**Self-driving electric field sprayer with a wide folding boom**

**Who needs it**
- An integrator that equips one large cotton farm with driverless machines, and adds its own route planning and site controls.
- The farm wants to spray tall row crops without a driver in the chemical mist.

**Spraying**
- 21 m working width with an even dose
- 650 kg of spray liquid, plus at least 60 L of clean rinse water
- Up to 300 L/ha at 6 km/h
- Nozzle height adjustable from 600 to 1,700 mm
- Filling and draining from the ground

**Driving**
- Passes over crop 1.1 m tall and parts the plants ahead of its wheels
- Wheel track adjustable from 2.1 to 2.4 m under its own power
- Turns on the spot
- At least 8 km/h; climbs 15% in soft soil, fully loaded
- Boom stays level with the crop on side slopes up to 4°

**Transport and storage**
- Folds unattended within 2 minutes
- Then passes a shed door 3.0 m wide and 3.2 m high

**Energy and mass**
- 4 hours of spraying per charge
- Recharges within 8 hours from the farm's 230 V, 32 A type 2 supply
- At most 2,300 kg empty, to spare the soil

**Environment and safety**
- Outdoors in dust, mud and crop chemicals, up to 40 °C
- A boom end that touches a pole gives way and returns
- Emergency stop by radio and by hand from beside the machine, to performance level d

**Integration and service**
- Drives and spray functions reachable over a common data bus
- Electronics, pump and drives serviceable on site with hand tools

**Business**
- 50 machines a year
- Mid-priced for its class: cost matters, but not ahead of uptime in the season
- Processes and suppliers are open

---

**What the field asks of the structure**

My mass estimate is 2,630 kg empty. With 650 kg of spray and 66 kg of rinse water, the machine weighs about 3,350 kg. The boom, about 590 kg, hangs up to 2.8 m behind the middle, so the rear wheels carry most. At 2.4 m track they carry about 1,200 kg each on level ground, and the lower one about 1,400 kg when climbing 15% on a 4° side slope, with the centre of gravity taken at 1.5 m. I size each corner for 1,400 kg (13.7 kN) and a side force of 0.3 of that. This assumes even ground. The model has no suspension: if a front wheel lifts, the rear one on its side carries half the machine, about 1,675 kg, and the corners have still to be worked out for that.

**Decisions**

1. **Swinging arms set the track.** Telescopic axles would need only 150 mm of travel a side, but their sliding faces lie open to dust and their play turns the wheels. A 940 mm arm on one pin swings from 36.6 to 60° and gives 2,401 to 1,832 mm of track. Its actuator could let it out to 15° and 2,708 mm, but beyond 2.4 m a wheel can carry more than the 1,400 kg that the corners are sized for, so the controller ends the swing at 36.6°. Wheel load and side force put up to 13.7 × 0.94 + 4.1 × 1.44 = 19 kN m on the pin. Over 210 mm between bush centres that is 90 kN: 36 MPa on the 50 mm bushes, and 90 × 34 mm / 12.3 cm³ = 249 MPa in the pin. Hence hardened 42CrMo4 and graphite-plugged bronze.

2. **Each wheel stands under its own steering axis.** With no offset, steering at standstill only has to scrub the tyre's contact patch. Steering of ±90° allows spot turns and crabbing. The leg stands outboard, so motor, reducer and controller are reached from outside. It is a lipped channel of 3 mm S355, 480 mm wide, at about 95 MPa below its gussets (6.5 kN m / 69 cm³). The axle sees 2.2 kN m at its 60 mm bearing seat, or 104 MPa. A V-shaped divider parts the crop ahead of each leg.

3. **The hull is a narrow spine round the battery.** Two 4 mm webs stand 622 mm apart inside, for a battery 600 mm wide. Bays on both sides hold the electronics. The lowest parts under the belly, the ground valves, clear the ground by 1,234 mm.

4. **Each wing has three sections:** 4,020, 3,000 and 2,550 mm. Two sections would be about 4.8 m each and reach 1 m past the nose when folded. With three, the inner section ends about 0.26 m past it. The inner truss is 500 mm deep, so its 7.4 kN m root moment stays a modest chord force. Perforated sheets close it against twist from the folding sections.

5. **One nozzle pitch runs across all hinges.** 56 nozzles at 375 mm make 21 m, in seven switched sections. At 300 L/ha and 6 km/h they need 63 L/min. The 120 L/min pump leaves the rest to stir the tank.

6. **A parallelogram lifts the boom and a single pin lets it roll.** The 1,100 mm links keep the boom upright from -35 to +47°. Gas accumulators soften both motions, at an estimated 1.2 Hz in lift and 0.4 Hz in roll, still to be tested.

7. **The hydraulics are local.** A central pack would send oil lines for nine cylinders through the lift, and many on through the wing hinges. Here the lift, roll, root, tilt and middle cylinders carry their own motor and pump, and each tip cylinder has a small pack beside it. No oil line crosses the lift or a wing hinge.

**Axes: need against supply**

| Axis | Needs | Gets |
|---|---|---|
| Wheel | 0.25 × 32.9 kN / 4 × 0.445 m = 915 N m | 16 N m × 80, about 1,200 after losses |
| Steering | 0.6 × 13.7 kN × 74 mm = 610 N m | 3.2 N m × 376, about 1,000 after losses |
| Track arm, at 36.6° | 4.5 kN peak thrust × 0.755 m + 4.1 kN side force × 0.560 m = 5.7 kN m | 4.5 kN m rated, 5.7 kN m peak (25 kN × 0.229 m) |
| Lift, at its top | 4.3 kN m / 0.154 m = 28 kN | 50 kN (63 mm bore, 160 bar) |
| Roll, one wing folded | about 7.3 kN m | 9 kN m rated, 11.5 kN m peak |
| Root fold, 15% slope | about 1.1 kN m | 4.3 kN m rated, 5.6 kN m peak |
| Wing tilt | 7.4 kN m | 10 kN m rated, 15 kN m peak |
| Middle fold, wing raised on a slope | about 650 N m | 1,000 N m |
| Tip fold | 20 kg × 1.25 m × 9.81 = 245 N m | 600 N m |

Let out to 15°, thrust alone would take 4.1 of the track arm's 4.2 kN m. At 36.6° thrust and side force together take all of its peak, so it needs a stronger actuator, or a brake proven to hold more than 25 kN, before release.

**Making 50 a year**

- **Hull, arms, legs, trusses:** laser-cut plate and sawn tube, mostly S355, welded and powder coated. This needs no dedicated forming tools. Bores and seats are finished after welding, because heat moves them.
- **Covers:** folded 2 mm aluminium 5052.
- **Pins:** turned 42CrMo4, induction hardened, ground and zinc plated.
- **Tanks:** rotationally moulded HDPE, which resists the chemicals and suits this volume. The main tank holds 690 L, leaving room for foam. Grooves stiffen its walls, and a sump drains it. Foam pads and drawn-down straps take up moulding tolerance.
- **Spray pipes:** stainless 316, sawn and drilled.
- **Stop board:** two-layer FR4.
- **Bought:** battery, motors, reducers, slewing rings, wheels, cylinders, pump, valves, nozzles, sensors and controllers.

**Cables and hoses**

- Three main cables reach each corner: 350 V, data, and stop with brake release. They pass through the arm and drop through the slewing ring's bore, where steering only twists them.
- Three spray hoses, a harness and the tilt cylinder's cable enter each wing. They are held inside the trusses and hang in loops at the hinges.
- Two separate stop loops run through the radio receiver and a button on each arm. Either one drops the contactors and the eight wheel and steering brakes.

**Assembly**

1. Weld the hull; fit battery, electronics and the hull's cables.
2. Build the arms with their steering drives and pin them on.
3. Build the legs with hubs, motors and wheels; bolt them under the arms, lay their cables and close the arms.
4. Close the deck; bolt on the tank unit, wing rest and mast.
5. Pin on links, carrier and centre frame.
6. Hang the wings from the root outward; fit the hood and the boom's hoses and cables.

**Service**

- Bay panels, leg covers and motor caps come off with hand tools.
- The pump stands open on the tray, and the filter bowls unscrew.
- The battery lifts out only after the wing rest, tank unit, deck lid and the cables that cross above it.

**Check against the brief**

- Width: met, 21 m. Evenness of dose: to be tested.
- Liquid: met, 650 kg in 690 L. Rinse water: met, 66 L.
- Application rate: met by pump flow, 63 of 120 L/min.
- Nozzle height: met, 505 to 1,940 mm.
- Filling and draining from the ground: met, by three valves under the belly, two for the main tank and one for the rinse tank. The rinse tank's cap is about 2.25 m up, out of reach, so its valve leads to a pipe that ends 7 mm above that tank's floor. Filling leaves hose and pipe full, and they then drain the tank as a siphon: the hose rises 0.43 m above the pipe's end, and the valve lies 0.59 m below it. About 1 L stays behind. The pump's own pipe ends 3 mm higher, so on level ground the pump cannot let air into the siphon. On a slope it can; a short refill from the ground then primes it again.
- Crop clearance: met, 1,234 mm. Parting the crop: to be tested. The dividers face forward only, so reversing in tall crop is unprotected.
- Track: met, 1,832 to 2,401 mm. On slopes at 2.4 m the lower rear wheel carries about 1,400 kg, so a tyre rated at that would have no reserve. The wheels are ordered for 1,600 kg at 10 km/h, 14% more. Their maker has still to confirm this for the tyre's size and its rim, and that holds up the release. So does the 1,675 kg with a front wheel lifted: it calls for a stronger tyre, or a frame that lets all four wheels follow the ground.
- Spot turn: met; the wheels stand at most about 58° from straight ahead, at 2.1 m track.
- Speed: met, 60 rpm gives 10 km/h. Climbing 15%: met on torque, with 10% rolling resistance; softer soil and grip to be tested.
- Side slope: met, ±5° of roll.
- Folding time: met, about 70 s at rated speeds.
- Shed door: met, about 2.69 m wide and 2.81 m high, with the arms swung in.
- Four hours: to be tested. At 8 kW average it takes 32 of 35 kWh; soft soil would shorten it. The 8 kW is a guess: 10% rolling resistance takes 5.5 kW at the wheels and the pump up to 2.2 kW, before losses and electronics. A full power budget must show whether the battery has to grow.
- Recharging: met, 35 kWh / 6.6 kW = 5.3 h before losses.
- Empty mass: **missed**. The estimate of 2,630 kg is 14% over the 2,300 kg budget. Question to the buyer: may it stay at that, or should 330 kg come out of frame and boom at a higher price?
- Heat, dust, mud and crop chemicals: to be tested. The bay fans hold a 400 W loss to about 12 K above the outside air.
- Boom strike: to be tested. Driving forward, the outer sections yield at the middle hinge, but the inner 4 m cannot swing back. Only the nose lidar looks ahead, and whether it sees a pole in the wing's path isn't shown. Its view has to be worked out, or the root made to yield backward.
- Person detection: **missed**. Safety-rated sensors must cover the path of the hull, the wheels and the whole boom and open the stop loops. Their kind, number and places have to be worked out, and their range from the stopping distance. Whether they find someone crouching in 1.1 m crop is to be tested. The model below doesn't have them, and this holds up its release.
- Emergency stop: two channels; performance level d to be assessed.
- Data bus: met, CAN. Service with hand tools: met for the units named. Not shown for the wheel drives: motor and reducer weigh 48 kg together, and their removal has to be planned.
- Cost: not costed; whether it is mid-priced stays open until parts and welding are priced.

One more trade-off: nothing in the frame prevents folding with the lift down, or lowering the lift with the wings folded, and the controller alone could fail to. So a switch in the lift cylinder cuts the supply to the root fold cylinders until the lift is at its top: it closes at 410 mm of stroke, and the top is at 413 mm. One in each root fold cylinder blocks lowering until that wing is open to within about 6°, which leaves the wing room to sway while spraying. The controller's interlocks and these switches need proving.

design.py (build123d, millimetres) builds the pieces and their assembly, and ends with product, the parts list, where each made piece names the folder of its shop programs. Part 1 of 6:

FILE: design.py
"""Field sprayer robot: an electric carrier on four steered wheels, with a 21 m folding truss boom.

+X is to the right, +Y forward, +Z up."""

import functools
import itertools
import math
from collections import namedtuple
from contextlib import contextmanager, nullcontext

from build123d import *


# ---------------------------------------------------------------- sizes

X, Y, Z = Vector(1, 0, 0), Vector(0, 1, 0), Vector(0, 0, 1)
SIDES = (1, -1)

ARM_SWING = 50
LIFT = 47
ROOT_FOLD = (38, 34)
WING_TILT = (14, 12)
MIDDLE_FOLD = (100, 102)
TIP_FOLD = (113, 115.5)

# Travel of the axes, from their own zero
ARM_RANGE = (36.6, 60)  # the controller ends the track at 2.4 m
STEER_RANGE = (-90, 90)
LIFT_RANGE = (-35, LIFT)
ROLL_RANGE = (-5, 5)
FOLD_RANGE = (0, 90)
TILT_RANGE = (-3, 15)
MIDDLE_RANGE = (0, 180)
TIP_RANGE = (0, 176)

# Sheet
SKIN = 2  # aluminium covers
BEND = 1.5  # inside radius, in thicknesses
CLEAR = {3: 3.4, 4: 4.5, 5: 5.5, 6: 6.6, 8: 9, 10: 11, 12: 13.5, 16: 17.5, 18: 19}  # clearance holes

# Hull
HULL_X, HULL_Y = 315, 1400  # outside of the webs, inside of the end plates
BELLY_Z, DECK_Z = 1300, 1750
WEB_T, BELLY_T, DECK_T, REAR_T, FRONT_T = 4, 2.5, 5, 10, 4
GASKET_T, GASKET_GAP = 2.5, 2  # under the deck lid and the bay panels, free and squeezed
LID_Z = DECK_Z + DECK_T + GASKET_GAP + SKIN
DECK_Y = 1090
BAY_X, BAY_Y, BAY_CORNER, BAY_T = 558, 820, 120, 2.5
BAY_WINDOWS, WINDOW, WINDOW_Z = (-460, 0, 460), (400, 290), 1550
PANEL = (450, 340)
STRIP_T, STRIP_PITCH = 5, 240  # tapped strips
PANEL_STRIPS = [((side * 212, 0), Y) for side in SIDES] + [((0, side * 157), X) for side in SIDES]
PANEL_SCREWS = [tuple(Vector(at) + way * side * STRIP_PITCH / 2)[:2] for at, way in PANEL_STRIPS for side in SIDES]
SIDE_LIGHTS, FRONT_LIGHTS, LIGHT_Z = (-520, -180), (-160, 160), 1345
KEY_Z = 1430  # main key on the right and charging inlet on the left
EARTH_STUD = (230, 1395)
LID_SCREWS = [(side * x, end * y) for side in SIDES for end in SIDES for x, y in [(535, 110), (535, 330), (535, 550), (500, 725), (400, 797), (280, 1060)]] + [(side * 335, 630) for side in SIDES]
NOSE_SCREWS = [(x, HULL_Y - 25) for x in (-200, 200)]
AERIALS = [(x, 1150) for x in (-195, -65, 65, 195)]
STUB_AERIAL, STOP_RECEIVER = ((side * 290, 1150) for side in SIDES)
GNSS = [(x, 690) for x in (-420, 420)]
LIDAR_Z = 1600
HATCH, HATCH_Z, HATCH_RIM, TOW_Y = (420, 160), 1460, 22, 1330
HATCH_SCREWS = [(u * (HATCH[0] - HATCH_RIM) / 2, v * (HATCH[1] - HATCH_RIM) / 2) for u in SIDES for v in SIDES]
BATTERY = (600, 1500, 380)
BATTERY_SCREWS = [(x, y) for x in (-260, 260) for y in (-650, 650)]
Case = namedtuple("Case", "width height depth fins plugs rows pitch ears", defaults=(1, 32, 170))  # ears: half the distance between its screws
BAY_UNITS = {
    "Actuator converter": (1, -460, WINDOW_Z, Case(300, 210, 100, 8, 2)),
    "Power box": (1, 0, WINDOW_Z, Case(300, 220, 140, 0, 12, 2)),
    "Fuse box": (1, 460, WINDOW_Z, Case(300, 200, 130, 0, 21, 3)),
    "Auxiliary converter": (-1, -460, 1630, Case(300, 120, 100, 7, 2, pitch=270)),
    "Stop box": (-1, -460, 1495, Case(230, 140, 48, 0, 8, pitch=23, ears=135)),
    "Charger": (-1, 0, WINDOW_Z, Case(300, 220, 110, 8, 4)),
    "Computer": (-1, 460, WINDOW_Z, Case(300, 190, 90, 10, 12, 2)),
}  # side, y, z and case
PLUG_D, PLUG_L = 22, 18
BOARD, BOARD_CORNER, BOARD_Y, BOARD_Z, BOARD_T, BOARD_PLUG_Y = (200, 90), 3, 6, 11, 1.6, -24  # in the stop box
BOARD_HOLES = [(x, y) for x in (-69, -23, 23, 69) for y in (-40, 40)]
FAN_X, FAN_Y, FAN_HOLE = 490, 600, 114  # a filter fan under each bay's front end, and its outlet under the rear end
FAN_SCREWS = [(x, y, 0) for x in (-30, 30) for y in (-66, 66)]
WEB_PORTS, PORT_Z, PORT = (-710, -230, 230, 710), 1712, (150, 54)  # cable ways over the battery
BAY_PORT, CABLE_HOLE = (375, 1440), 60  # cable way from a bay to its arm

# Arms
PIVOT_X, PIVOT_Y, ARM = 446, 980, 940
CROSS_T, CROSS_W, CROSS_TOP_Z = 10, 200, 1577
ARM_Z, ARM_TOP_Z, ARM_FLOOR_T, ARM_ROOF_T, ARM_WALL_T = 1320, 1568, 5, 5, 3
ARM_TAIL, ARM_HALF, ARM_SPLAY = 72, 60, 5.7  # tail radius; the walls' distance from the middle at the pivot, and their angle
ARM_PORT = (250, 1440)
ARM_BOSS_Z, ARM_BUSH = 1314, (50, 60, 75, 3, 50)  # bore, outside, flange, its thickness, length
TRACK_PIN, TRACK_STUB, TRACK_Z, TRACK_ANCHOR = 330, 405, 1635, (70, 1260)
TRACK_TUBE = (80, 200, 4)  # stands on both walls of the arm
COVER_HALF, COVER_START, COVER_KNEE, COVER_NOSE, COVER_NOSE_Z, COVER_TAPER = 200, 450, 950, 1175, 1405, 14.5
COVER_Z = ARM_TOP_Z + SKIN
COVER_CHIN, COVER_TAB = 1139, [(1082, 0), (1097, 40), (1120, 40)]  # the foot of the nose; x and drop of the corners of a cheek's tab
CAP = (540, 830, 100, 1790)  # the steering motor's cap: from, to, half width, top
CAP_SCREWS = [(x, y) for x in (CAP[0] - 24, CAP[1] + 24) for y in (-80, 80)]
LAMP_X = 912
STOP_Z = 1690  # a stop button on each cap, in reach from outside the wheels

# Steering
MODULE, RING_TEETH, PINION_TEETH, BACKLASH, STEER_REDUCER = 6, 64, 17, 0.3, 100
PINION_X = ARM - MODULE * (RING_TEETH + PINION_TEETH) / 2
RING_Z, RING_RACE, RING_BORE, RING_H = 1255, 290, 200, 50
RING_OUTER_PCD, RING_INNER_PCD, RING_SCREWS = 335, 240, 8
SEAT_BLANK, SPIGOT, SPIGOT_PLAY, SEAT_D = 15, 2, 0.05, 410  # both rings sit on faced seats, and on the spigots that the facing leaves
PINION_Z, PINION_FACE, PINION_H, PINION_BORE, PINION_RECESS = 1267, 38, 51, 32, (48, 13)
STEER_PILOT, STEER_PILOT_H, STEER_PCD, STEER_REDUCER_H, SERVO_PILOT, SERVO_PCD = 110, 7, 130, 175, 70, 90
GUARD_R = 207

# Legs; x is outboard of the steering axis
TYRE_R, TYRE_W, LUGS, RIM_R = 445, 210, 20, 254
LEG_X, LEG_HALF, LEG_T, LEG_FOOT_Z, LEG_DEPTH, LEG_LIP = 135, 240, 3, 305, 305, 25
DOUBLER, DOUBLER_T, DOUBLER_BLANK, LEG_RIB_T, LEG_RIB = (240, 250), 12, 15, 4, (70, 45)  # the ribs' depth at the hub and at the top
LEG_TOP_Z = RING_Z + SPIGOT - SEAT_BLANK
GUSSET_Y, GUSSET_T, GUSSET = 190, 5, [(LEG_X, 1000), (10, 1050), (-70, LEG_TOP_Z)]
LEG_PORT_Z = 1150
SKIRT_X, SKIRT_HALF, SKIRT_TOP, SKIRT_CREASE, SKIRT_TIP, SKIRT_TUCK, SKIRT_NOTCH = 370, 370, 1172, 705, 442, 20, 255
SKIRT_FACE = [(SKIRT_X, 868), (388, 892), (388, 1148), (358, SKIRT_TOP)]
SKIRT_STRIP = (160, 940)
SKIRT_SCREWS = [(SKIRT_STRIP[0], SKIRT_STRIP[1] + z) for z in (-STRIP_PITCH / 2, STRIP_PITCH / 2)]
LINER_T, LINER_SCREWS = 1.2, [(y, z) for y in (-220, 220) for z in (760, 1120)]
DRIVE_COVER = [(160, 272), (345, 272), (385, 330), (385, 595), (345, 640), (345, 735)]
DRIVE_COVER_SCREWS = [(280, z) for z in (350, 620)]
LEG_CAP_X, LEG_CAP_SCREWS = 341, [(280, y) for y in (-255, 255)]
DIVIDER_X, DIVIDER_Y, DIVIDER_HALF, DIVIDER_Z, DIVIDER_SWEEP = 85, 720, 325, (290, 1040), 250
DIVIDER_BOLTS, DIVIDER_SCREWS = (222, 280), (380, 680, 980)
CONTROLLER_AT, WHEEL_CASE = (169, 850), Case(200, 84, 90, 0, 0, ears=125)
CONTROLLER_SOCKETS = [WHEEL_CASE.pitch * (k - 1.5) for k in range(4)]  # motor, resolver, CAN, 350 V
CONTROLLER_SCREWS = [(CONTROLLER_AT[0], CONTROLLER_AT[1] + side * WHEEL_CASE.ears) for side in (-1, 1)]

# Wheel hub, measured inboard from the tyre's middle plane
WHEEL_FACE, WHEEL_PCD, WHEEL_PILOT = 60, 205, 161
HUB_PCD, HUB_PILOT, HUB_FLANGE_T, HUB_REGISTER = 165, 110, 12, 4  # the housing's pilot runs on into the reducer
OUTER_BEARING, INNER_BEARING = (60, 95, 23, -38), (55, 90, 23, -118)  # bore, outside, width, place: 32012 and 32011
HUB_SEAT, DRIVE_SEAT = (65, 5, 85), (50, -330, -137)  # diameter, from, to
HUB_TAPER, HUB_DRAW, HUB_WASHER = 10, 2, (76, 15)  # the end bolt draws the hub onto a cone of 1:10, which carries the torque
HUB_KEY, DRIVE_KEY = (18, 11, 9, 70, 45), (14, 9, 5.5, 180, -235)  # DIN 6885: width, height, depth in the shaft, length, place
GEARBOX_X = LEG_X + DOUBLER_T
MOTOR_X, MOTOR_Z, MOTOR_PCD, MOTOR_PILOT, WHEEL_RATIO = GEARBOX_X + 92, 165, 200, 114.3, 80

# Spray implement on the deck
RAIL, BEARER, RAIL_X, TRAY_T, TRAY_HALF, TRAY_Y = (40, 50, 3), (40, 30, 3), 335, 4, 540, (-1400, 345)
TRAY_Z = LID_Z + RAIL[1] + BEARER[1] + TRAY_T
REST_Y, REST_SPAN, REST_Z = 410, 45, 2008  # the folded wings' rest; half the distance between its screws
RAIL_BOLTS = [(side * RAIL_X, y) for side in SIDES for y in (-850, REST_Y - REST_SPAN, REST_Y + REST_SPAN)]
Vessel = namedtuple("Vessel", "width length height shoulder corner wall grooves sump mouth mouth_x straps")
TANK = Vessel(900, 1100, 765, 60, 110, 8, (220, 460), (300, 25), 310, 170, (-335, 335))  # 690 L; the largest that the oven takes
RINSE = Vessel(480, 370, 410, 30, 60, 5, (), None, 90, 0, (-100, 100))  # a tenth of that
TANK_Y, TANK_GROOVE, RINSE_AT = -270, (40, 28), (-550, -1110)
BEARERS, LONG_BEARERS = [TANK_Y + y for y in (-480, -190, 190, 480)], (-1290, -890)
FITTING_HOLE, FITTING_TAIL, SUCTION_Z = 50, (60, 35), 80  # a tank fitting's hole, reach and height of its tail; height of the pump's inlet
FITTINGS = {
    TANK: {"Dip pipe": (-70, 0), "Return pipe": (280, -240), "Tank elbow": (-230, -240), "Rinse head": (-150, 0), "Level sensor": (-230, 230)},
    RINSE: {"Rinse dip pipe": (-120, 0), "Rinse fill pipe": (120, 0)},
}  # in the roofs
DRAIN_AT, FILL_AT, RINSE_FILL_AT = GROUND_VALVES = [(x, -1130) for x in (230, -230, -120)]  # under the belly, worked from the ground
LIQUID = 650  # kg
STRAP_T, STRAP_W, STRAP_FOOT, STRAP_DRAW, LINING_T, TANK_PLAY = 2, 36, 32, 15, 3, 12  # the straps' draw and the pads take up the mouldings' 1%
PUMP_AT, PUMP_FEET = (345, -1230), [(x, y) for x in (-170, 170) for y in (-100, 100)]
FILTER_AT, PUMP_DRIVE_AT = (0, PUMP_AT[1]), (170, -945)

# Tubes: width, height and wall, or diameter and wall
TUBE_70, TUBE_60, TUBE_60_HEAVY, TUBE_50, TUBE_40, TUBE_40_HEAVY = (70, 70, 4), (60, 60, 3), (60, 60, 4), (50, 50, 3), (40, 40, 2), (40, 40, 3)
TUBE_30, TUBE_30_LIGHT, TUBE_20 = (30, 30, 2), (30, 30, 1.5), (20, 20, 1.5)
BEAM_TUBE, CROSS_SECTION, FRAME_TUBE, LIFT_TIE, ROOT_TIE = (60, 60, 6), (70, 70, 6), (50, 50, 4), (50, 100, 4), (100, 50, 4)
TUBE_50_40, TUBE_40_60, TUBE_30_50, TUBE_80_60 = (50, 40, 3), (40, 60, 3), (30, 50, 2), (80, 60, 4)
INNER_BRACE, MIDDLE_BRACE, PIPE = (25, 2), (20, 2), (21.3, 2)
SLEEVE_10, SLEEVE_12 = (16, 2.5), (22, 4)  # driven into a tube where a bolt would crush it, welded and dressed flush
HEAD_HOLE = 14  # lets the head of an M8 cap screw into a tube

# Pivots: pin, gap of the fork, its plates, the boss and the bush's outside
Pivot = namedtuple("Pivot", "pin gap plate boss bush")
MAIN, TILT_PIVOT, SMALL = Pivot(30, 80, 10, 45, 34), Pivot(30, 110, 10, 45, 34), Pivot(20, 60, 6, 32, 23)
BUSH_FLANGE, END_PLAY, PIN_PLAY, BOSS_PLAY, CUT_PLAY = 2, 1, 0.1, 0.1, 0.3
FLOAT = 6  # of two bosses on one axis, one locates and the other is so much shorter
BUSH_PRESS, RING_PRESS, SEAL_PRESS = 0.06, 0.02, 0.2  # interference of bushes, of bearing rings and keys, and of seals
FORK_REACH = 60  # from a main pin to the foot of its fork
EYE, EYE_BUSH, LUG_T, LUG_R, CLEVIS_GAP, CLEVIS_W = 20, 23, 20, 25, 24, 48  # the cylinders' pins, bushes, lugs and clevises
ROCKER_T, COUPLER_T, LINK_R, LINK_GAP = 6, 10, 20, 11
CIRCLIPS = {20: (19, 1.2, 2.2), 30: (28.6, 1.5, 3), 50: (47, 2, 4.4)}  # DIN 471: groove, thickness, mean width
LOCKS = {20: (16, 5, 21), 30: (22, 5, 27), 50: (32, 8, 39)}  # a screw through the head keeps a pin from turning in its fork: its radius and thread, the head's radius

# Cylinders: closed length, stroke, barrel, rod, end of the barrel, the pins' direction, the motor pack (from, to, diameter),
# the number of gas springs on it, and whether a valve block hangs under the gland
Ram = namedtuple("Ram", "closed stroke barrel rod length pin pack springs valve", defaults=(0, False))
TRACK_RAM = Ram(520, 220, 55, 30, 420, "Z", (65, 220, 70))
LIFT_RAM = Ram(680, 430, 78, 35, 580, "Z", (120, 480, 100), 1)
ROLL_RAM = Ram(410, 110, 62, 22, 310, "Y", (130, 280, 70), 2)
FOLD_RAM = Ram(660, 240, 75, 32, 520, "Z", (130, 450, 70), 1)
TILT_RAM = Ram(650, 230, 70, 28, 550, "Y", (150, 470, 80), valve=True)
MIDDLE_RAM = Ram(1170, 450, 62, 32, 700, "Z", (120, 450, 70), 1)
TIP_RAM = Ram(635, 390, 45, 18, 535, "Y", None)
ACCUMULATOR_D, ACCUMULATOR_L, GAS_PORT = 95, 140, (18, 1.5, 12)  # thread, pitch, length

# Mast, lift and carrier
MAST_X, MAST_Z, MAST_BOLTS = 375, (1300, 1990), (1440, 1590, 1720)
MAST_Y = -HULL_Y - REAR_T - TUBE_70[0] / 2
LINK, LINK_X, LINK_SPACING, LINK_Z = 1100, 280, 450, 1366
LINK_Y = MAST_Y - TUBE_70[0] / 2 - FORK_REACH
LOWER_TIES, UPPER_TIES = (70, 900), (70, 800)
LIFT_ANCHOR, LIFT_EYE = (-1478, 1480), (800, -75)
CARRIER_Y = LINK_Y - LINK * math.cos(math.radians(LIFT)) - FORK_REACH - TUBE_70[0] / 2
CARRIER_Z = LINK_Z + LINK * math.sin(math.radians(LIFT))

# Centre frame; heights are above the carrier's lower pivots
BOOM_Y = CARRIER_Y - TUBE_70[0] / 2 - MAIN.plate - MAIN.gap / 2
BEAM_LOW, BEAM_HIGH, ROOT_X, BEAM_END = -20, 380, 910, 35
UPRIGHTS = (100, 680)
GUIDE_X, GUIDE_SPAN, GUIDE_T, PAD_T, CARRIER_UPRIGHT_X = 200, 75, 15, 4.3, 120
GUIDE_GAP = MAIN.gap + 2 * (MAIN.plate - GUIDE_T)
ROLL_X, ROLL_EYES = 480, (40, 505)
FOLD_Z, FOLD_ANCHOR, FOLD_LEVER = 295, (130, -110), (-118, -118)
HOOD = [(-195, 272, 850), (-245, 430, 925), (-245, 550, 965), (-275, 600, 1045), (40, 600, 1045)]  # y, z, half width
HOOD_NOTCH, HOOD_BRACKETS, HOOD_LIGHTS, HOOD_LIGHT_Z, HOOD_CAMERA_Z = (720, 55), (-790, 790), (-540, 540), 500, 505
HOOD_SCREWS = (-110, 462)  # y of the one on top, z of the one in the face
BAR_Y, BAR_HALF, BAR_STUBS, CENTRE_PIPE_Y = -170, 900, (-740, -320, 320, 740), -110
BACKPLATE, BACKPLATE_Z = (-630, 610, 120, 4), 156  # from, to, height, thickness
MANIFOLD_X, MANIFOLD_EARS, VALVES, BOOM_BOX_X, LINE_FILTER_X = 60, 265, 7, -425, 535

# Knuckle
POST_X, POST_Z, TILT_Z, TILT_EYE_Z, POST_TUBE = 90, (-180, 440), -140, 485, (80, 80, 4)

# Spray line; heights are above the lower chords
PIPE_Z, CLAMP_H, NOZZLE_DROP, HOSE_Z, OUTLET, PIPE_HOLE = 60, 45, 150, 170, 10, 24
PITCH = 375  # one pitch across the open boom: 56 nozzles spray 21 m

# Inner section
INNER, INNER_HALF, DEPTH, HINGE_Y = 4020, 85, 500, 170
CHORD_START, A_FRAME, A_STRUT, TILT_EYE = 45, 870, (330, 420), (835, 575)
LONG_RUN, SHORT_RUN = 520, 230
LONG_BRACES, SHORT_BRACES = ((1530, -1), (1590, 1), (2700, -1), (3815, -1)), ((2770, 1), (3030, 1))  # foot, and the way it leans
INNER_TIES = [500 + 2 * PITCH * k for k in range(5)]
END_POST, LINKAGE_POST = INNER - 120, (80, 40, 4)
WORK_LIGHTS = (1360, 3630)
ANCHOR_PLATE, ANCHOR_BAR, LINKAGE_Z = (2340, 2660, 240, 515), (2470, 2550), 350
VALVE_BOX_AT = (3780, 150)

# Four-bar linkages, from the hinge: cylinder's anchor, rocker's pivot, coupler's pivot, rocker, coupler
Linkage = namedtuple("Linkage", "anchor rocker_at coupler_at rocker coupler")
MIDDLE_LINKAGE = Linkage((-1450, -10), (-60, -60), (55, -100), 260, 215)
TIP_LINKAGE = Linkage((-860, 75), (-45, -85), (60, -110), 225, 165)

# Middle section
MIDDLE, MIDDLE_HALF, MIDDLE_ROOT, MIDDLE_END_DEPTH, TIP_HINGE_Z = 3000, 80, 100, 225, 265
MIDDLE_CHORDS = (MIDDLE_ROOT + 20, MIDDLE - 25)
MIDDLE_SLOPE = math.degrees(math.atan2(DEPTH - MIDDLE_END_DEPTH, MIDDLE_CHORDS[1] - MIDDLE_CHORDS[0]))
MIDDLE_BRACES = ((230, 610), (1080, 690), (1200, 1600), (2080, 1690), (2200, 2480), (2820, 2570))  # foot, head
MIDDLE_TIES, MIDDLE_POST_Y = [620 + 985 * k for k in range(3)], 50
REST_RAIL, REST_PAD, PACK_STUBS, SENSOR_X = (1125, 1970), 1205, (1840, 1970), 2480  # along the top chord, but for the sensor

# Tip section
TIP, TIP_ROOT, TIP_HALF, TIP_WEB_Y, TIP_TOP = 2550, 60, 37, 25, (180, 125)
TIP_TIES = (550, 1390, 2230)
BUFFER_H, TIP_BUFFER_Z, TIP_HOSE = 34, 120, (-34, 70)

# Nozzles, from each section's own hinge
STATIONS, WING_X = [PITCH * (k + 0.5) for k in range(28)], ROOT_X + POST_X
CENTRE_NOZZLES = [side * x for side in (-1, 1) for x in STATIONS[:3]]
INNER_NOZZLES = [x - WING_X for x in STATIONS[3:14]]
MIDDLE_NOZZLES = [x - WING_X - INNER for x in STATIONS[14:22]]
TIP_NOZZLES = [x - WING_X - INNER - MIDDLE for x in STATIONS[22:]]
INNER_PIPE, MIDDLE_PIPE, TIP_PIPE, CENTRE_PIPE = (260, 4100), (215, 3076), (260, 2600), (-972, 972)

# Materials and finishes
S355, S235, DC01, C45, CRMO = "structural steel S355", "mild steel S235", "steel DC01", "steel C45", "alloy steel 42CrMo4"
ALU, ALU_TUBE, STAINLESS = "aluminium 5052-H32", "aluminium 6063-T6", "stainless steel 316"
BLACK, GREY, WHITE, SILVER, ZINC = "#1b1c20 paint", "#41454f paint", "#e9edf2 paint", "#aeb3bb paint", "zinc steel"
FRAME_GREY, PLASTIC = "#74767a paint", "black plastic"


# ---------------------------------------------------------------- catalogue of pieces

PIECES = {}


def made(name, material, finish, **more):
    """Lists the piece that the function below it builds."""

    def enter(make):
        PIECES[name] = {"folder": make.__name__.removeprefix("make_"), "material": material, "finish": finish, **more}
        return functools.cache(make)

    return enter


def bought(name, sold_as, finish=None, material=None, kg=None, **more):
    """Lists the bought piece that the function below it models."""

    def enter(make):
        words = {"bought": sold_as, "finish": finish, "material": material, "grams": kg and round(kg * 1000, 1), **more}
        PIECES[name] = {key: value for key, value in words.items() if value}
        return functools.cache(make)

    return enter


PITCHES = {3: 0.5, 4: 0.7, 5: 0.8, 6: 1, 8: 1.25, 10: 1.5, 12: 1.75, 16: 2}


def threads(d, points, way, depth, male=False, pitch=None):
    return [{"male": male, "d": d, "pitch": pitch or PITCHES[d], "from": list(Vector(p)), "to": list(Vector(p) + way * depth)} for p in points]


# ---------------------------------------------------------------- sketches and features


def polar(radius, angle):
    return radius * math.cos(math.radians(angle)), radius * math.sin(math.radians(angle))


def bolt_circle(diameter, count, z=0, centre=(0, 0)):
    """Holes that straddle the axes."""
    return [Vector(*centre, z) + Vector(polar(diameter / 2, 360 * (k + 0.5) / count)) for k in range(count)]


def joined(arcs):
    """A face from corners (one point) and arcs (three points), with straight lines between them."""
    edges = []
    for this, following in zip(arcs, arcs[1:] + arcs[:1]):
        if len(this) == 3:
            edges.append(Edge.make_three_point_arc(*this))
        if (following[0] - this[-1]).length > 1e-6:
            edges.append(Edge.make_line(this[-1], following[0]))
    return Face(Wire(edges))


def outline(points):
    """A polygon of corners (x, y), or (x, y, radius) where one is rounded."""
    corners, arcs = [Vector(p[:2]) for p in points], []
    for k, (point, here) in enumerate(zip(points, corners)):
        if len(point) == 2:
            arcs.append([here])
            continue
        back, on = (corners[k - 1] - here).normalized(), (corners[(k + 1) % len(corners)] - here).normalized()
        half = math.acos(back.dot(on)) / 2
        reach = point[2] / math.tan(half)
        arcs.append([here + back * reach, here + (back + on).normalized() * point[2] * (1 / math.sin(half) - 1), here + on * reach])
    return joined(arcs)


def belt(points):
    """The outline that a belt takes round circles (x, y, radius) and corners (x, y), listed anticlockwise."""
    circles = [(Vector(p[:2]), p[2] if len(p) == 3 else 0) for p in points]
    normals = []
    for (a, ra), (b, rb) in zip(circles, circles[1:] + circles[:1]):
        normals.append(math.degrees(math.atan2((b - a).Y, (b - a).X) - math.acos((ra - rb) / (b - a).length)))
    arcs = []
    for k, (centre, radius) in enumerate(circles):
        sweep = (normals[k] - normals[k - 1]) % 360
        arcs.append([centre + Vector(polar(radius, normals[k - 1] + sweep * f)) for f in (0, 0.5, 1)] if radius else [centre])
    return joined(arcs)


def rectangle(x0, x1, y0, y1, radius=0):
    return outline([(x, y, radius) if radius else (x, y) for x, y in ((x0, y0), (x1, y0), (x1, y1), (x0, y1))])


def centred(width, height, radius=0, at=(0, 0)):
    return rectangle(at[0] - width / 2, at[0] + width / 2, at[1] - height / 2, at[1] + height / 2, radius)


def mirrored(half):
    """The corners of an outline that is symmetric about x = 0, from those on its right, listed upward."""
    return half + [(-p[0], *p[1:]) for p in reversed(half)]


def gear(teeth):
    """Involute teeth of 20 degrees, the first one on +X."""
    pitch_r = MODULE * teeth / 2
    base_r, root_r, tip_r = pitch_r * math.cos(math.radians(20)), pitch_r - 1.25 * MODULE, pitch_r + MODULE

    def involute(radius):
        angle = math.acos(min(base_r / radius, 1))
        return math.tan(angle) - angle

    def flank(radius, tooth, side):
        half = (math.pi * MODULE - BACKLASH) / 4 / pitch_r + involute(pitch_r) - involute(radius)
        return Vector(polar(radius, 360 * tooth / teeth + side * math.degrees(half)))

    radii, arcs = (max(base_r, root_r), pitch_r + MODULE / 6, tip_r), []
    for k in range(teeth):
        foot = [[flank(root_r, k, side)] for side in (-1, 1)] if base_r > root_r else None
        rising, falling = [flank(r, k, -1) for r in radii], [flank(r, k, 1) for r in reversed(radii)]
        arcs += [foot[0], rising, falling, foot[1]] if foot else [rising, falling]
    face = joined(arcs)
    return face.fillet_2d(0.55 * MODULE, [corner for corner in face.vertices() if Vector(corner).length < root_r + 0.01]) if foot else face


def pad(face, start, end, on=Plane.XY, mode=Mode.ADD):
    """Extrudes a sketch between two levels of a plane."""
    extrude(on.offset(start) * face, amount=end - start, dir=on.z_dir, mode=mode)


def pocket(face, start, end, on=Plane.XY):
    pad(face, start, end, on, Mode.SUBTRACT)


def plate(face, thickness, holes=(), windows=()):
    """A flat piece about z = 0, with holes (x, y, diameter) and windows."""
    pad(face, -thickness / 2, thickness / 2)
    for window in windows:
        pocket(window, -thickness, thickness)
    for diameter in sorted({hole[2] for hole in holes}):
        with Locations(*[(x, y, thickness / 2) for x, y, d in holes if d == diameter]):
            Hole(diameter / 2)


def sized(points, diameter):
    return [(*tuple(p)[:2], diameter) for p in points]


def block(xs, ys, zs, radius=0, mode=Mode.ADD):
    pad(rectangle(*xs, *ys, radius), *zs, mode=mode)


def posts(diameter, points, way, length, mode=Mode.ADD):
    """Cylinders that start at the points."""
    with Locations(*[Plane(p, z_dir=way) for p in points]):
        Cylinder(diameter / 2, length, align=(Align.CENTER, Align.CENTER, Align.MIN), mode=mode)


def drill(diameter, points, way, depth):
    posts(diameter, points, way, depth, Mode.SUBTRACT)


def turned(profile, mode=Mode.ADD):
    """Revolves corners (radius, z) about Z."""
    revolve(Plane.XZ * outline(profile), Axis.Z, mode=mode)


def ring(bore, outside, z0, z1, mode=Mode.ADD):
    turned([(bore / 2, z0), (outside / 2, z0), (outside / 2, z1), (bore / 2, z1)], mode)


def hexagon(across_flats):
    return outline([polar(across_flats / math.sqrt(3), 60 * k) for k in range(6)])


def tube(section, length, start=0, end=0):
    """Tube along Z from 0, its ends mitred so that they rise toward +X."""
    with BuildSketch(Plane.XY.offset(-200)) as profile:
        if len(section) == 2:
            Circle(section[0] / 2)
            Circle(section[0] / 2 - section[1], mode=Mode.SUBTRACT)
        else:
            width, height, wall = section
            RectangleRounded(width, height, 2 * wall)
            RectangleRounded(width - 2 * wall, height - 2 * wall, wall, mode=Mode.SUBTRACT)
    extrude(profile.sketch, amount=length + 400)
    for z, mitre, keep in ((0, start, Keep.TOP), (length, end, Keep.BOTTOM)):
        split(bisect_by=Plane((0, 0, z), z_dir=Z.rotate(Axis.Y, -mitre)), keep=keep)


def cross_holes(diameter, heights, way=Y):
    """Holes through both walls of a tube."""
    drill(diameter, [Z * z - way * 60 for z in heights], way, 120)


def screw_way(height):
    """The screw goes in from +Y, and its head bears inside the far wall of the tube."""
    cross_holes(CLEAR[8], [height])
    drill(HEAD_HOLE, [(0, 0, height)], Y, TUBE_30[0])


def bend(on, a, b, angle, thickness, radius=None):
    """Bends the edge from a to b of a wall that lies on its left; a positive angle folds toward the wall's +z.
    Gives the plane of the next wall, with its origin at a and y pointing away from the bend."""
    radius = radius or BEND * thickness
    start, end = on.from_local_coords(a), on.from_local_coords(b)
    along = (end - start).normalized()
    hinge = Axis(start + on.z_dir * (radius + thickness if angle > 0 else -radius), along * (-1 if angle > 0 else 1))
    revolve(joined([[start], [end], [end + on.z_dir * thickness], [start + on.z_dir * thickness]]), hinge, abs(angle))
    origin = hinge.position + (start - hinge.position).rotate(Axis((0, 0, 0), hinge.direction), abs(angle))
    return Plane(origin, x_dir=-along, z_dir=on.z_dir.rotate(Axis((0, 0, 0), hinge.direction), abs(angle)))


def flange(on, a, b, angle, thickness, length, taper=0):
    """A bend and a plain wall beyond it."""
    width = math.dist(a, b)
    wall = bend(on, a, b, angle, thickness)
    pad(outline([(-width, 0), (0, 0), (-taper, length), (taper - width, length)]), 0, thickness, wall)


def strip(on, path, thickness):
    """Sheet folded along a path of corners (u, v, half width) or (u, v, from, to); the metal lies on the path's left."""
    corners = [Vector(p[:2]) for p in path]
    spans = [p[2:] if len(p) == 4 else (-p[2], p[2]) for p in path]
    ways = [(b - a).normalized() for a, b in zip(corners, corners[1:])]
    turns = [0, *[math.degrees(math.atan2(a.cross(b).Z, a.dot(b))) for a, b in zip(ways, ways[1:])], 0]
    setbacks = [thickness * (BEND + (turn > 0)) * math.tan(math.radians(abs(turn) / 2)) for turn in turns]
    for k, way in enumerate(ways):
        length = (corners[k + 1] - corners[k]).length - setbacks[k] - setbacks[k + 1]
        wall = Plane(on.from_local_coords(corners[k] + way * setbacks[k]), x_dir=on.z_dir, z_dir=on.y_dir * way.X - on.x_dir * way.Y)
        (low0, high0), (low1, high1) = spans[k : k + 2]
        pad(outline([(low0, 0), (high0, 0), (high1, length), (low1, length)]), 0, thickness, wall)
        if turns[k + 1]:
            bend(wall, (high1, length), (low1, length), turns[k + 1], thickness)


def other_hand(piece):
    with BuildPart() as part:
        add(piece)
        mirror(about=Plane.XZ, mode=Mode.REPLACE)
    return part.part


def sawn(section, length, start=0, end=0):
    with BuildPart() as part:
        tube(section, length, start, end)
    return part.part


def flat(face, thickness, holes=(), windows=()):
    with BuildPart() as part:
        plate(face, thickness, holes, windows)
    return part.part


# ---------------------------------------------------------------- screws and nuts

SPANNER = {8: 13, 10: 16, 12: 18, 16: 24, 18: 24}


def shank(d, length):
    lead = min(0.6, d / 8)
    turned([(0, -length), (d / 2 - lead, -length), (d / 2, lead - length), (d / 2, 0), (0, 0)])


def cap_screw(d, length):
    head, key = {3: (5.5, 2.5), 6: (10, 5), 8: (13, 6), 10: (16, 8), 12: (18, 10)}[d]
    with BuildPart() as part:
        shank(d, length)
        turned([(0, 0), (head / 2, 0), (head / 2, 0.9 * d), (head / 2 - d / 10, d), (0, d)])
        pocket(hexagon(key), 0.45 * d, d)
    return part.part


def hex_bolt(d, length):
    with BuildPart() as part:
        shank(d, length)
        pad(hexagon(SPANNER[d]), 0, {8: 5.3, 10: 6.4, 12: 7.5, 16: 10, 18: 12}[d])
    return part.part


def lock_nut(d, height, top):
    with BuildPart() as part:
        pad(hexagon(SPANNER[d]), 0, height)
        posts(1.3 * d, [(0, 0, height)], Z, top - height)
        drill(d, [(0, 0, 0)], Z, top)
    return part.part


def cover_screw(length):
    with BuildPart() as part:
        shank(5, length)
        turned([(0, 0), (4.75, 0), (4.75, 0.4), (3.9, 1.7), (1.9, 2.75), (0, 2.75)])
        pocket(hexagon(3), 1, 3)
    return part.part


@bought("Cover screw", "ISO7380 M5x10 with thread lock")
def make_cover_screw():
    return cover_screw(10)


@bought("Panel screw", "ISO7380 M5x12 with thread lock")
def make_panel_screw():
    return cover_screw(12)


@bought("Button screw M4x8", "ISO7380 M4x8 with thread lock")
def make_button_screw_m4x8():
    with BuildPart() as part:
        shank(4, 8)
        turned([(0, 0), (3.8, 0), (3.8, 0.35), (3.1, 1.35), (1.5, 2.2), (0, 2.2)])
        pocket(hexagon(2.5), 0.8, 3)
    return part.part


@made("Nut strip", S235, BLACK)
def make_nut_strip():
    """Gives two cover screws a full thread behind thin sheet"""
    return flat(centred(20, STRIP_PITCH + 24), STRIP_T, [(0, side * STRIP_PITCH / 2, 5) for side in SIDES])


@bought("Cap screw M3x6", "ISO4762 M3x6 with thread lock")
def make_cap_screw_m3x6():
    return cap_screw(3, 6)


@bought("Cap screw M6x20", "ISO4762 M6x20 with thread lock")
def make_cap_screw_m6x20():
    return cap_screw(6, 20)


@bought("Cap screw M8x12", "ISO4762 M8x12 with thread lock")
def make_cap_screw_m8x12():
    return cap_screw(8, 12)


@bought("Cap screw M8x20", "ISO4762 M8x20 with thread lock")
def make_cap_screw_m8x20():
    return cap_screw(8, 20)


@bought("Cap screw M8x25", "ISO4762 M8x25 with thread lock")
def make_cap_screw_m8x25():
    return cap_screw(8, 25)


@bought("Cap screw M8x40", "ISO4762 M8x40")
def make_cap_screw_m8x40():
    return cap_screw(8, 40)


@bought("Cap screw M12x30", "ISO4762 M12x30 with thread lock")
def make_cap_screw_m12x30():
    return cap_screw(12, 30)


@bought("Cap screw M12x35", "ISO4762 M12x35 with thread lock")
def make_cap_screw_m12x35():
    return cap_screw(12, 35)


@bought("Cap screw M12x45", "ISO4762 M12x45")
def make_cap_screw_m12x45():
    return cap_screw(12, 45)


@bought("Cap screw M12x60", "ISO4762 M12x60")
def make_cap_screw_m12x60():
    return cap_screw(12, 60)


@bought("Bolt M10x20", "ISO4017 M10x20 with thread lock")
def make_bolt_m10x20():
    return hex_bolt(10, 20)


@bought("Bolt M10x60", "ISO4017 M10x60")
def make_bolt_m10x60():
    return hex_bolt(10, 60)


@bought("Bolt M10x80", "ISO4017 M10x80")
def make_bolt_m10x80():
    return hex_bolt(10, 80)


@bought("Washer M10", "ISO7089 M10")
def make_washer_m10():
    with BuildPart() as part:
        ring(10.5, 20, 0, 2)
    return part.part


@bought("Bolt M12x100", "ISO4017 M12x100")
def make_bolt_m12x100():
    return hex_bolt(12, 100)


@bought("Bolt M12x120", "ISO4017 M12x120")
def make_bolt_m12x120():
    return hex_bolt(12, 120)


@bought("Bolt M16x40", "ISO4017 M16x40 class 10.9 with thread lock")
def make_bolt_m16x40():
    return hex_bolt(16, 40)


@bought("Wheel bolt", "wheel bolt M18x1.5 x 28, class 10.9", ZINC, CRMO, 0.1, threads=threads(18, [(0, 0, 0)], -Z, 28, True, 1.5))
def make_wheel_bolt():
    return hex_bolt(18, 28)


@bought("Lock nut M8", "ISO7040 M8")
def make_lock_nut_m8():
    return lock_nut(8, 6.8, 9.2)


@bought("Lock nut M12", "ISO7040 M12")
def make_lock_nut_m12():
    return lock_nut(12, 10.8, 14.4)


WELD_NUTS = {8: (14, 6.5, 0.9), 10: (17, 8, 1.15)}  # DIN 929: across flats, height, height of the pilot
NUT_HOLE = {8: 10.5, 10: 12.5}


def weld_nut(d):
    across, height, pilot = WELD_NUTS[d]
    with BuildPart() as part:
        pad(hexagon(across), 0, height)
        posts(NUT_HOLE[d] - 0.05, [(0, 0, 0)], -Z, pilot)
        drill(d, [(0, 0, -pilot)], Z, pilot + height)
    return part.part


@bought("Weld nut M8", "weld nut DIN 929 M8", BLACK, S235, threads=threads(8, [(0, 0, -WELD_NUTS[8][2])], Z, sum(WELD_NUTS[8][1:])))
def make_weld_nut_m8():
    return weld_nut(8)


@bought("Weld nut M10", "weld nut DIN 929 M10", BLACK, S235, threads=threads(10, [(0, 0, -WELD_NUTS[10][2])], Z, sum(WELD_NUTS[10][1:])))
def make_weld_nut_m10():
    return weld_nut(10)


# ---------------------------------------------------------------- pins, bushes and bosses

PIN_HEAD, PIN_RIM, PIN_END, PIN_RELIEF = 5, 4, 5, 0.5
GRIPS = {
    "Arm pin": (ARM_BUSH[0], CROSS_TOP_Z + CROSS_T - BELLY_Z),
    "Main pin": (MAIN.pin, MAIN.gap + 2 * MAIN.plate),
    "Tilt pin": (TILT_PIVOT.pin, TILT_PIVOT.gap + 2 * TILT_PIVOT.plate),
    "Hinge pin": (SMALL.pin, SMALL.gap + 2 * SMALL.plate),
    "Clevis pin": (EYE, CLEVIS_W),
    "Link pin": (EYE, LINK_GAP + 2 * ROCKER_T),
}


def clip_play(name):
    """A welded fork is less true to its width than a cylinder's clevis."""
    return 0.5 if name == "Clevis pin" else 2


def pin_levels(name):
    """Both flanks of the groove, to DIN 471, and the tip."""
    d, grip = GRIPS[name]
    near = -grip - clip_play(name)
    far = near - CIRCLIPS[d][1] - (0.1 if d < 50 else 0.15)
    return near, far, far - PIN_END


def pin_head(name):
    """A clevis pin floats in bushes and has a plain head."""
    d = GRIPS[name][0]
    return d / 2 + PIN_RIM if name == "Clevis pin" else LOCKS[d][2]


def pin(name):
    """The head stands on z = 0, with a relief for the grinding wheel under it."""
    d, head = GRIPS[name][0], pin_head(name)
    near, far, tip = pin_levels(name)
    r, (lock, thread, _) = (d - PIN_PLAY) / 2, LOCKS[d]
    with BuildPart() as part:
        turned([(0, tip), (r - 1, tip), (r, tip + 1), (r, 0), (head, 0), (head, PIN_HEAD - 0.5), (head - 0.5, PIN_HEAD), (0, PIN_HEAD)])
        ring(CIRCLIPS[d][0], 2 * head, far, near, Mode.SUBTRACT)
        ring(d - PIN_RELIEF, 2 * head, far - near, 0, Mode.SUBTRACT)
        if head > lock:
            drill(CLEAR[thread], [(lock, 0, 0)], Z, PIN_HEAD)
    return part.part


def pin_holes(d, at=(0, 0), toward=X):
    """A fork's hole for a pin, and the tapped one for its screw."""
    lock, thread, _ = LOCKS[d]
    return [(*at, d), (at[0] + lock * toward.X, at[1] + lock * toward.Y, thread)]


@made("Arm pin", CRMO, ZINC)
def make_arm_pin():
    return pin("Arm pin")


@made("Main pin", CRMO, ZINC)
def make_main_pin():
    return pin("Main pin")


@made("Tilt pin", CRMO, ZINC)
def make_tilt_pin():
    return pin("Tilt pin")


@made("Hinge pin", CRMO, ZINC)
def make_hinge_pin():
    return pin("Hinge pin")


@made("Clevis pin", CRMO, ZINC)
def make_clevis_pin():
    return pin("Clevis pin")


@made("Link pin", CRMO, ZINC)
def make_link_pin():
    return pin("Link pin")


def circlip(d):
    groove, thickness, width = CIRCLIPS[d]
    with BuildPart() as part:
        ring(groove, groove + 2 * width, -thickness, 0)
        pocket(rectangle(0, groove, -1.5, 1.5), -thickness, 0)
    return part.part


@bought("Circlip 20", "circlip DIN 471 20x1.2", "stainless steel 304", "stainless spring steel 301", flexible=True)
def make_circlip_20():
    return circlip(20)


@bought("Circlip 30", "circlip DIN 471 30x1.5", "stainless steel 304", "stainless spring steel 301", flexible=True)
def make_circlip_30():
    return circlip(30)


@bought("Circlip 50", "circlip DIN 471 50x2", "stainless steel 304", "stainless spring steel 301", flexible=True)
def make_circlip_50():
    return circlip(50)


def bush(bore, outside, flange_d, flange_t, length):
    with BuildPart() as part:
        ring(bore, outside + BUSH_PRESS, -length, 0)
        ring(bore, flange_d, 0, flange_t)
    return part.part


@bought("Arm bush", "flanged bronze bush 50x60x53, graphite plugged", "bronze", "phosphor bronze")
def make_arm_bush():
    return bush(*ARM_BUSH)


@bought("Main bush", "flanged bronze bush 30x34x30, PTFE lined", "bronze", "phosphor bronze")
def make_main_bush():
    return bush(MAIN.pin, MAIN.bush, 42, BUSH_FLANGE, 28)


@bought("Hinge bush", "flanged bronze bush 20x23x22, PTFE lined", "bronze", "phosphor bronze")
def make_hinge_bush():
    return bush(SMALL.pin, SMALL.bush, 30, BUSH_FLANGE, 20)


def plain_bush(length):
    with BuildPart() as part:
        ring(EYE, EYE_BUSH + BUSH_PRESS, -length / 2, length / 2)
    return part.part


@bought("Eye bush", "wrapped bronze bush 20x23x20, PTFE lined", "bronze", "phosphor bronze")
def make_eye_bush():
    return plain_bush(LUG_T)


@bought("Link bush", "wrapped bronze bush 20x23x10, PTFE lined", "bronze", "phosphor bronze")
def make_link_bush():
    return plain_bush(COUPLER_T)


BOSSES = {"Main boss": (MAIN, 0), "Short main boss": (MAIN, FLOAT), "Tilt boss": (TILT_PIVOT, 0), "Hinge boss": (SMALL, 0), "Short hinge boss": (SMALL, FLOAT)}


def boss_length(name):
    pivot, short = BOSSES[name]
    return pivot.gap - 2 * BUSH_FLANGE - END_PLAY - short


def boss(name):
    """A turned tube about z = 0, with a lead-in on all four edges."""
    pivot, half = BOSSES[name][0], boss_length(name) / 2
    with BuildPart() as part:
        ring(pivot.bush, pivot.boss - BOSS_PLAY, -half, half)
        chamfer(part.edges().filter_by(GeomType.CIRCLE), 0.5)
    return part.part


@made("Main boss", S355, SILVER)
def make_main_boss():
    return boss("Main boss")


@made("Short main boss", S355, SILVER)
def make_short_main_boss():
    return boss("Short main boss")


@made("Tilt boss", S355, SILVER)
def make_tilt_boss():
    return boss("Tilt boss")


@made("Hinge boss", S355, SILVER)
def make_hinge_boss():
    return boss("Hinge boss")


@made("Short hinge boss", S355, SILVER)
def make_short_hinge_boss():
    return boss("Short hinge boss")


@made("Fork plate", S355, FRAME_GREY)
def make_fork_plate():
    return flat(belt([(0, 0, 30), (FORK_REACH, -26), (FORK_REACH, 26)]), MAIN.plate, pin_holes(MAIN.pin))


def lug(points, eye, thickness=LUG_T, windows=()):
    return flat(belt(points), thickness, [(*eye, EYE_BUSH)], windows)


# ---------------------------------------------------------------- cylinders

PISTON, BORE_START = 30, 70


def clevis(ram, way, throat):
    on = Plane.XY if ram.pin == "Z" else Plane.XZ
    back = way * (throat + 15)
    pad(belt([(0, 0, 20), (back, -20 * way), (back, 20 * way)]), -CLEVIS_W / 2, CLEVIS_W / 2, on)
    pocket(centred(2 * throat, 50), -CLEVIS_GAP / 2, CLEVIS_GAP / 2, on)
    drill(EYE, [on.z_dir * -CLEVIS_W], on.z_dir, 2 * CLEVIS_W)


def pack_drop(ram):
    return -(ram.barrel + max(ram.pack[2], ACCUMULATOR_D * bool(ram.springs))) / 2 - 6


def gas_ports(ram):
    """In the ends of the motor pack: place and outward direction."""
    return [(Vector(ram.pack[1 - k], 0, pack_drop(ram)), X * SIDES[k]) for k in range(ram.springs)]


def gas_threads(ram):
    d, pitch, length = GAS_PORT
    return [thread for at, out in gas_ports(ram) for thread in threads(d, [at], -out, length + 3, pitch=pitch)]


def ram_case(ram):
    """The barrel along +X from its pin, with the motor pack slung under it."""
    with BuildPart() as part:
        clevis(ram, 1, 40)
        posts(ram.barrel, [(55, 0, 0)], X, ram.length - 55)
        if ram.pack:
            start, end, d = ram.pack
            drop, middle = pack_drop(ram), start + 0.55 * (end - start)
            posts(d, [(start, 0, drop)], X, middle - start)
            posts(0.8 * d, [(middle, 0, drop)], X, end - middle)
            block((middle - 25, middle + 15), (-0.3 * ram.barrel, 0.3 * ram.barrel), (drop, 0))
        if ram.valve:
            block((ram.length - 60, ram.length - 5), (-25, 25), (-ram.barrel / 2 - 60, 0), 6)
        for at, out in gas_ports(ram):
            drill(GAS_PORT[0], [at], -out, GAS_PORT[2] + 3)
        drill(ram.barrel - 12, [(BORE_START, 0, 0)], X, PISTON + ram.stroke)
        drill(ram.rod + 0.1, [(BORE_START, 0, 0)], X, ram.length)
    return part.part


def ram_rod(ram):
    """The rod along -X from its pin."""
    with BuildPart() as part:
        clevis(ram, -1, 75)
        posts(ram.rod, [(BORE_START - ram.closed, 0, 0)], X, ram.closed - BORE_START - 85)
        posts(ram.barrel - 12.1, [(BORE_START - ram.closed, 0, 0)], X, PISTON)
    return part.part


SENSED = "with bushed clevises, holding valves and absolute stroke encoder"
TRACK_UNIT = "electric linear actuator 48 V 600 W, 25 kN, 220 stroke, with own drive on CAN, bushed clevises, brake and absolute encoder"
LIFT_UNIT = f"electro-hydraulic actuator 48 V 2 kW, own drive on CAN, cylinder 63 bore x 430, 160 bar, throttled accumulator port, {SENSED}, end switch closed above 410 stroke, wired release for lowering"
ROLL_UNIT = f"electro-hydraulic actuator 48 V 600 W, cylinder 50 bore x 110, 160 bar, two throttled accumulator ports with lock valves, {SENSED}"
FOLD_UNIT = f"electro-hydraulic actuator 48 V 800 W, cylinder 63 bore x 240, 210 bar, throttled accumulator port on the rod side, {SENSED}, end switch closed below 15 stroke"
TILT_UNIT = f"electro-hydraulic actuator 48 V 800 W, cylinder 56 bore x 230, 160 bar, {SENSED}"
MIDDLE_UNIT = f"electro-hydraulic actuator 48 V 600 W, cylinder 50 bore x 450, relieved at 12 kN, throttled accumulator port, {SENSED}"
TIP_UNIT = f"hydraulic cylinder 32 bore x 390, 160 bar, {SENSED}"


@bought("Accumulator", "diaphragm accumulator 0.32 L, 210 bar, M18x1.5", BLACK, S355, 1.3, threads=threads(GAS_PORT[0], [(0, 0, 0)], -Z, GAS_PORT[2], True, GAS_PORT[1]))
def make_accumulator():
    """The boom's gas springs. On the lift (charged to 55 bar) and on both sides of the roll cylinder (25 bar) they carry it softly, at about
    1.2 and 0.4 Hz. A wing that meets something gives way forward at its root (90 bar) or back at its middle hinge (50 bar), and returns"""
    r, top = ACCUMULATOR_D / 2, ACCUMULATOR_L - 16
    with BuildPart() as part:
        turned([(0, 14), (r, 14, 34), (r, top, 34), (12, top), (12, ACCUMULATOR_L), (0, ACCUMULATOR_L)])
        pad(hexagon(27), 0, 15)
        shank(GAS_PORT[0], GAS_PORT[2])
    return part.part


@bought("Track actuator", TRACK_UNIT, BLACK, "aluminium 6061-T6", 7.5)
def make_track_actuator():
    return ram_case(TRACK_RAM)


@bought("Track actuator rod", TRACK_UNIT, "chrome", C45, 2)
def make_track_actuator_rod():
    return ram_rod(TRACK_RAM)


@bought("Lift cylinder", LIFT_UNIT, BLACK, S355, 16, threads=gas_threads(LIFT_RAM))
def make_lift_cylinder():
    return ram_case(LIFT_RAM)


@bought("Lift cylinder rod", LIFT_UNIT, "chrome", C45, 5)
def make_lift_cylinder_rod():
    return ram_rod(LIFT_RAM)


@bought("Roll actuator", ROLL_UNIT, BLACK, S355, 7.5, threads=gas_threads(ROLL_RAM))
def make_roll_actuator():
    return ram_case(ROLL_RAM)


@bought("Roll actuator rod", ROLL_UNIT, "chrome", C45, 1.5)
def make_roll_actuator_rod():
    return ram_rod(ROLL_RAM)


@bought("Fold cylinder", FOLD_UNIT, BLACK, S355, 10.5, threads=gas_threads(FOLD_RAM))
def make_fold_cylinder():
    return ram_case(FOLD_RAM)


@bought("Fold cylinder rod", FOLD_UNIT, "chrome", C45, 4.3)
def make_fold_cylinder_rod():
    return ram_rod(FOLD_RAM)


@bought("Tilt cylinder", TILT_UNIT, BLACK, S355, 10)
def make_tilt_cylinder():
    return ram_case(TILT_RAM)


@bought("Tilt cylinder rod", TILT_UNIT, "chrome", C45, 3)
def make_tilt_cylinder_rod():
    return ram_rod(TILT_RAM)


@bought("Middle cylinder", MIDDLE_UNIT, BLACK, S355, 9.5, threads=gas_threads(MIDDLE_RAM))
def make_middle_cylinder():
    return ram_case(MIDDLE_RAM)


@bought("Middle cylinder rod", MIDDLE_UNIT, "chrome", C45, 7.3)
def make_middle_cylinder_rod():
    return ram_rod(MIDDLE_RAM)


@bought("Tip cylinder", TIP_UNIT, BLACK, S355, 3)
def make_tip_cylinder():
    return ram_case(TIP_RAM)


@bought("Tip cylinder rod", TIP_UNIT, "chrome", C45, 1.5)
def make_tip_cylinder_rod():
    return ram_rod(TIP_RAM)


# ---------------------------------------------------------------- hull

HULL_IN = HULL_X - WEB_T

SLOT_PLAY = 0.4
TRACK_NOTCH = (DECK_Y + 5, 1335, TRACK_Z - 36)
TRACK_BEAM_Y = HULL_Y - 45


def lid_outline(y_rear, y_front, nose, out=0):
    """The hull from above: the spine with a bay on each side."""
    x, y = BAY_X + out, BAY_Y + out
    return mirrored([(nose, y_rear), (nose, -y), (x - BAY_CORNER, -y), (x, BAY_CORNER - y), (x, y - BAY_CORNER), (x - BAY_CORNER, y), (nose, y), (nose, y_front)])


FANS = [(side * FAN_X, end * FAN_Y) for side in SIDES for end in SIDES]
VALVE_SCREWS = [(x, 0, 0) for x in (-38, 38)]


@made("Belly plate", S355, BLACK)
def make_belly_plate():
    holes = sized(BATTERY_SCREWS, 12) + [(0, end * y, 12) for end in SIDES for y in (820, 1200)]
    holes += [(x + u, y + v, CLEAR[5]) for x, y in FANS for u, v, _ in FAN_SCREWS]
    holes += sized(GROUND_VALVES, 42) + [(x + u, y, CLEAR[8]) for x, y in GROUND_VALVES for u, _, _ in VALVE_SCREWS]
    return flat(outline(lid_outline(-HULL_Y, HULL_Y, HULL_X + 6, 6)), BELLY_T, holes, [centred(FAN_HOLE, FAN_HOLE, 6, at) for at in FANS])


@made("Tow eye", S355, BLACK)
def make_tow_eye():
    top = BELLY_Z - BELLY_T
    return flat(belt([(TOW_Y + 60, top), (TOW_Y - 80, top), (TOW_Y + 20, top - 30, 28)]), 10, [(TOW_Y + 20, top - 30, 30)])


def unit_screws(side):
    """Those of a bay's units, as (y, z)."""
    return [(y + end * case.ears, z) for hand, y, z, case in BAY_UNITS.values() if hand == side for end in SIDES]


def hull_web(side):
    slot = (CROSS_W + SLOT_PLAY) / 2
    near, far, low = TRACK_NOTCH
    half = [(PIVOT_Y - slot, BELLY_Z), (PIVOT_Y - slot, BELLY_Z + CROSS_T), (PIVOT_Y + slot, BELLY_Z + CROSS_T), (PIVOT_Y + slot, BELLY_Z), (HULL_Y, BELLY_Z), (HULL_Y, DECK_Z)]
    half += [(far, DECK_Z), (far, low, 30), (near, low, 30), (near, DECK_Z)]
    slots = [rectangle(y - slot, y + slot, CROSS_TOP_Z, CROSS_TOP_Z + CROSS_T + SLOT_PLAY) for y in (-PIVOT_Y, PIVOT_Y)]
    slots += [centred(*PORT, 20, (y, PORT_Z)) for y in WEB_PORTS]
    return flat(outline(mirrored(half)), WEB_T, [*sized(unit_screws(side), NUT_HOLE[8]), (*EARTH_STUD, CLEAR[8])], slots)


@made("Hull web", S355, BLACK)
def make_hull_web():
    return hull_web(1)


@made("Left hull web", S355, BLACK)
def make_left_hull_web():
    return hull_web(-1)


@made("Cross plate", S355, BLACK)
def make_cross_plate():
    edge = CROSS_W / 2
    shape = belt([(PIVOT_X, 0, 62), (HULL_X + 20, edge), (-HULL_X - 20, edge), (-PIVOT_X, 0, 62), (-HULL_X - 20, -edge), (HULL_X + 20, -edge)])
    windows = [centred(230, 90, 40, (x, 0)) for x in (-145, 145)]
    return flat(shape, CROSS_T, [hole for x in (-PIVOT_X, PIVOT_X) for hole in pin_holes(ARM_BUSH[0], (x, 0), Y)], windows)


@made("Bulkhead", S355, BLACK)
def make_bulkhead():
    return flat(rectangle(-HULL_IN, HULL_IN, BELLY_Z + CROSS_T, CROSS_TOP_Z), 4, [(x, 1445, 130) for x in (-190, 0, 190)])


@made("Hull gusset", S355, BLACK)
def make_hull_gusset():
    low, out = CROSS_TOP_Z + CROSS_T, PIVOT_X - 46
    return flat(outline([(HULL_X, low), (out, low), (out, low + 15), (HULL_X + 30, DECK_Z), (HULL_X, DECK_Z)]), 8)


@made("Track anchor", S355, BLACK)
def make_track_anchor():
    x, y = TRACK_ANCHOR
    shape = outline(mirrored([(x + LUG_R, y - LUG_R, 24), (x + LUG_R + 10, TRACK_BEAM_Y, 10), (HULL_IN, TRACK_BEAM_Y), (HULL_IN, HULL_Y)]))
    return flat(shape, LUG_T, [(side * x, y, EYE_BUSH) for side in SIDES])


@made("Rear plate", S355, BLACK)
def make_rear_plate():
    half = MAST_X + TUBE_70[0] / 2 + 5
    holes = [(side * MAST_X, z, CLEAR[12]) for side in SIDES for z in MAST_BOLTS]
    return flat(rectangle(-half, half, BELLY_Z - BELLY_T, LID_Z - SKIN, 15), REAR_T, holes, [centred(*PORT, 20, (0, PORT_Z))])


LIGHT_SCREWS = [(x, 0, 0) for x in (-90, 90)]
LIDAR_SCREWS = [(x, 0, 0) for x in (-30, 30)]


@made("Front plate", S235, BLACK)
def make_front_plate():
    top, face = LID_Z - SKIN, HULL_Y + FRONT_T
    with BuildPart() as part:
        strip(Plane.YZ, [(face, BELLY_Z - BELLY_T, HULL_X + 6), (face, top - 12, HULL_X + 6)], FRONT_T)
        strip(Plane.YZ, [(face, top - 12, HULL_IN - 2), (face, top, HULL_IN - 2), (HULL_Y - 50, top, HULL_IN - 2)], FRONT_T)
        drill(4, [(x, y, top) for x, y in NOSE_SCREWS], -Z, FRONT_T)
        drill(CLEAR[8], [(x + u, face, LIGHT_Z) for x in FRONT_LIGHTS for u, _, _ in LIGHT_SCREWS] + [(u, face, LIDAR_Z - 40) for u, _, _ in LIDAR_SCREWS], -Y, FRONT_T)
        drill(16, [(x, face, LIGHT_Z) for x in FRONT_LIGHTS] + [(0, face, LIDAR_Z - 10)], -Y, FRONT_T)
        pocket(centred(*[size - 2 * HATCH_RIM for size in HATCH], 15, (0, HATCH_Z)), -face, -HULL_Y, Plane.XZ)
        drill(4, [(x, face, HATCH_Z + z) for x, z in HATCH_SCREWS], -Y, FRONT_T)
    return part.part


@made("Front hatch", ALU, BLACK)
def make_front_hatch():
    return flat(centred(*HATCH, 10), SKIN, sized(HATCH_SCREWS, CLEAR[4]))


BUTTON_HOLE, INLET_D, INLET_SCREWS = 22.3, 60, bolt_circle(85, 4)
KEY_AT, KEY_OUT = Vector(BAY_X - BAY_CORNER / 2, BAY_Y - BAY_CORNER / 2, KEY_Z), Vector(1, 1, 0).normalized()  # on a bay's slanted front corner
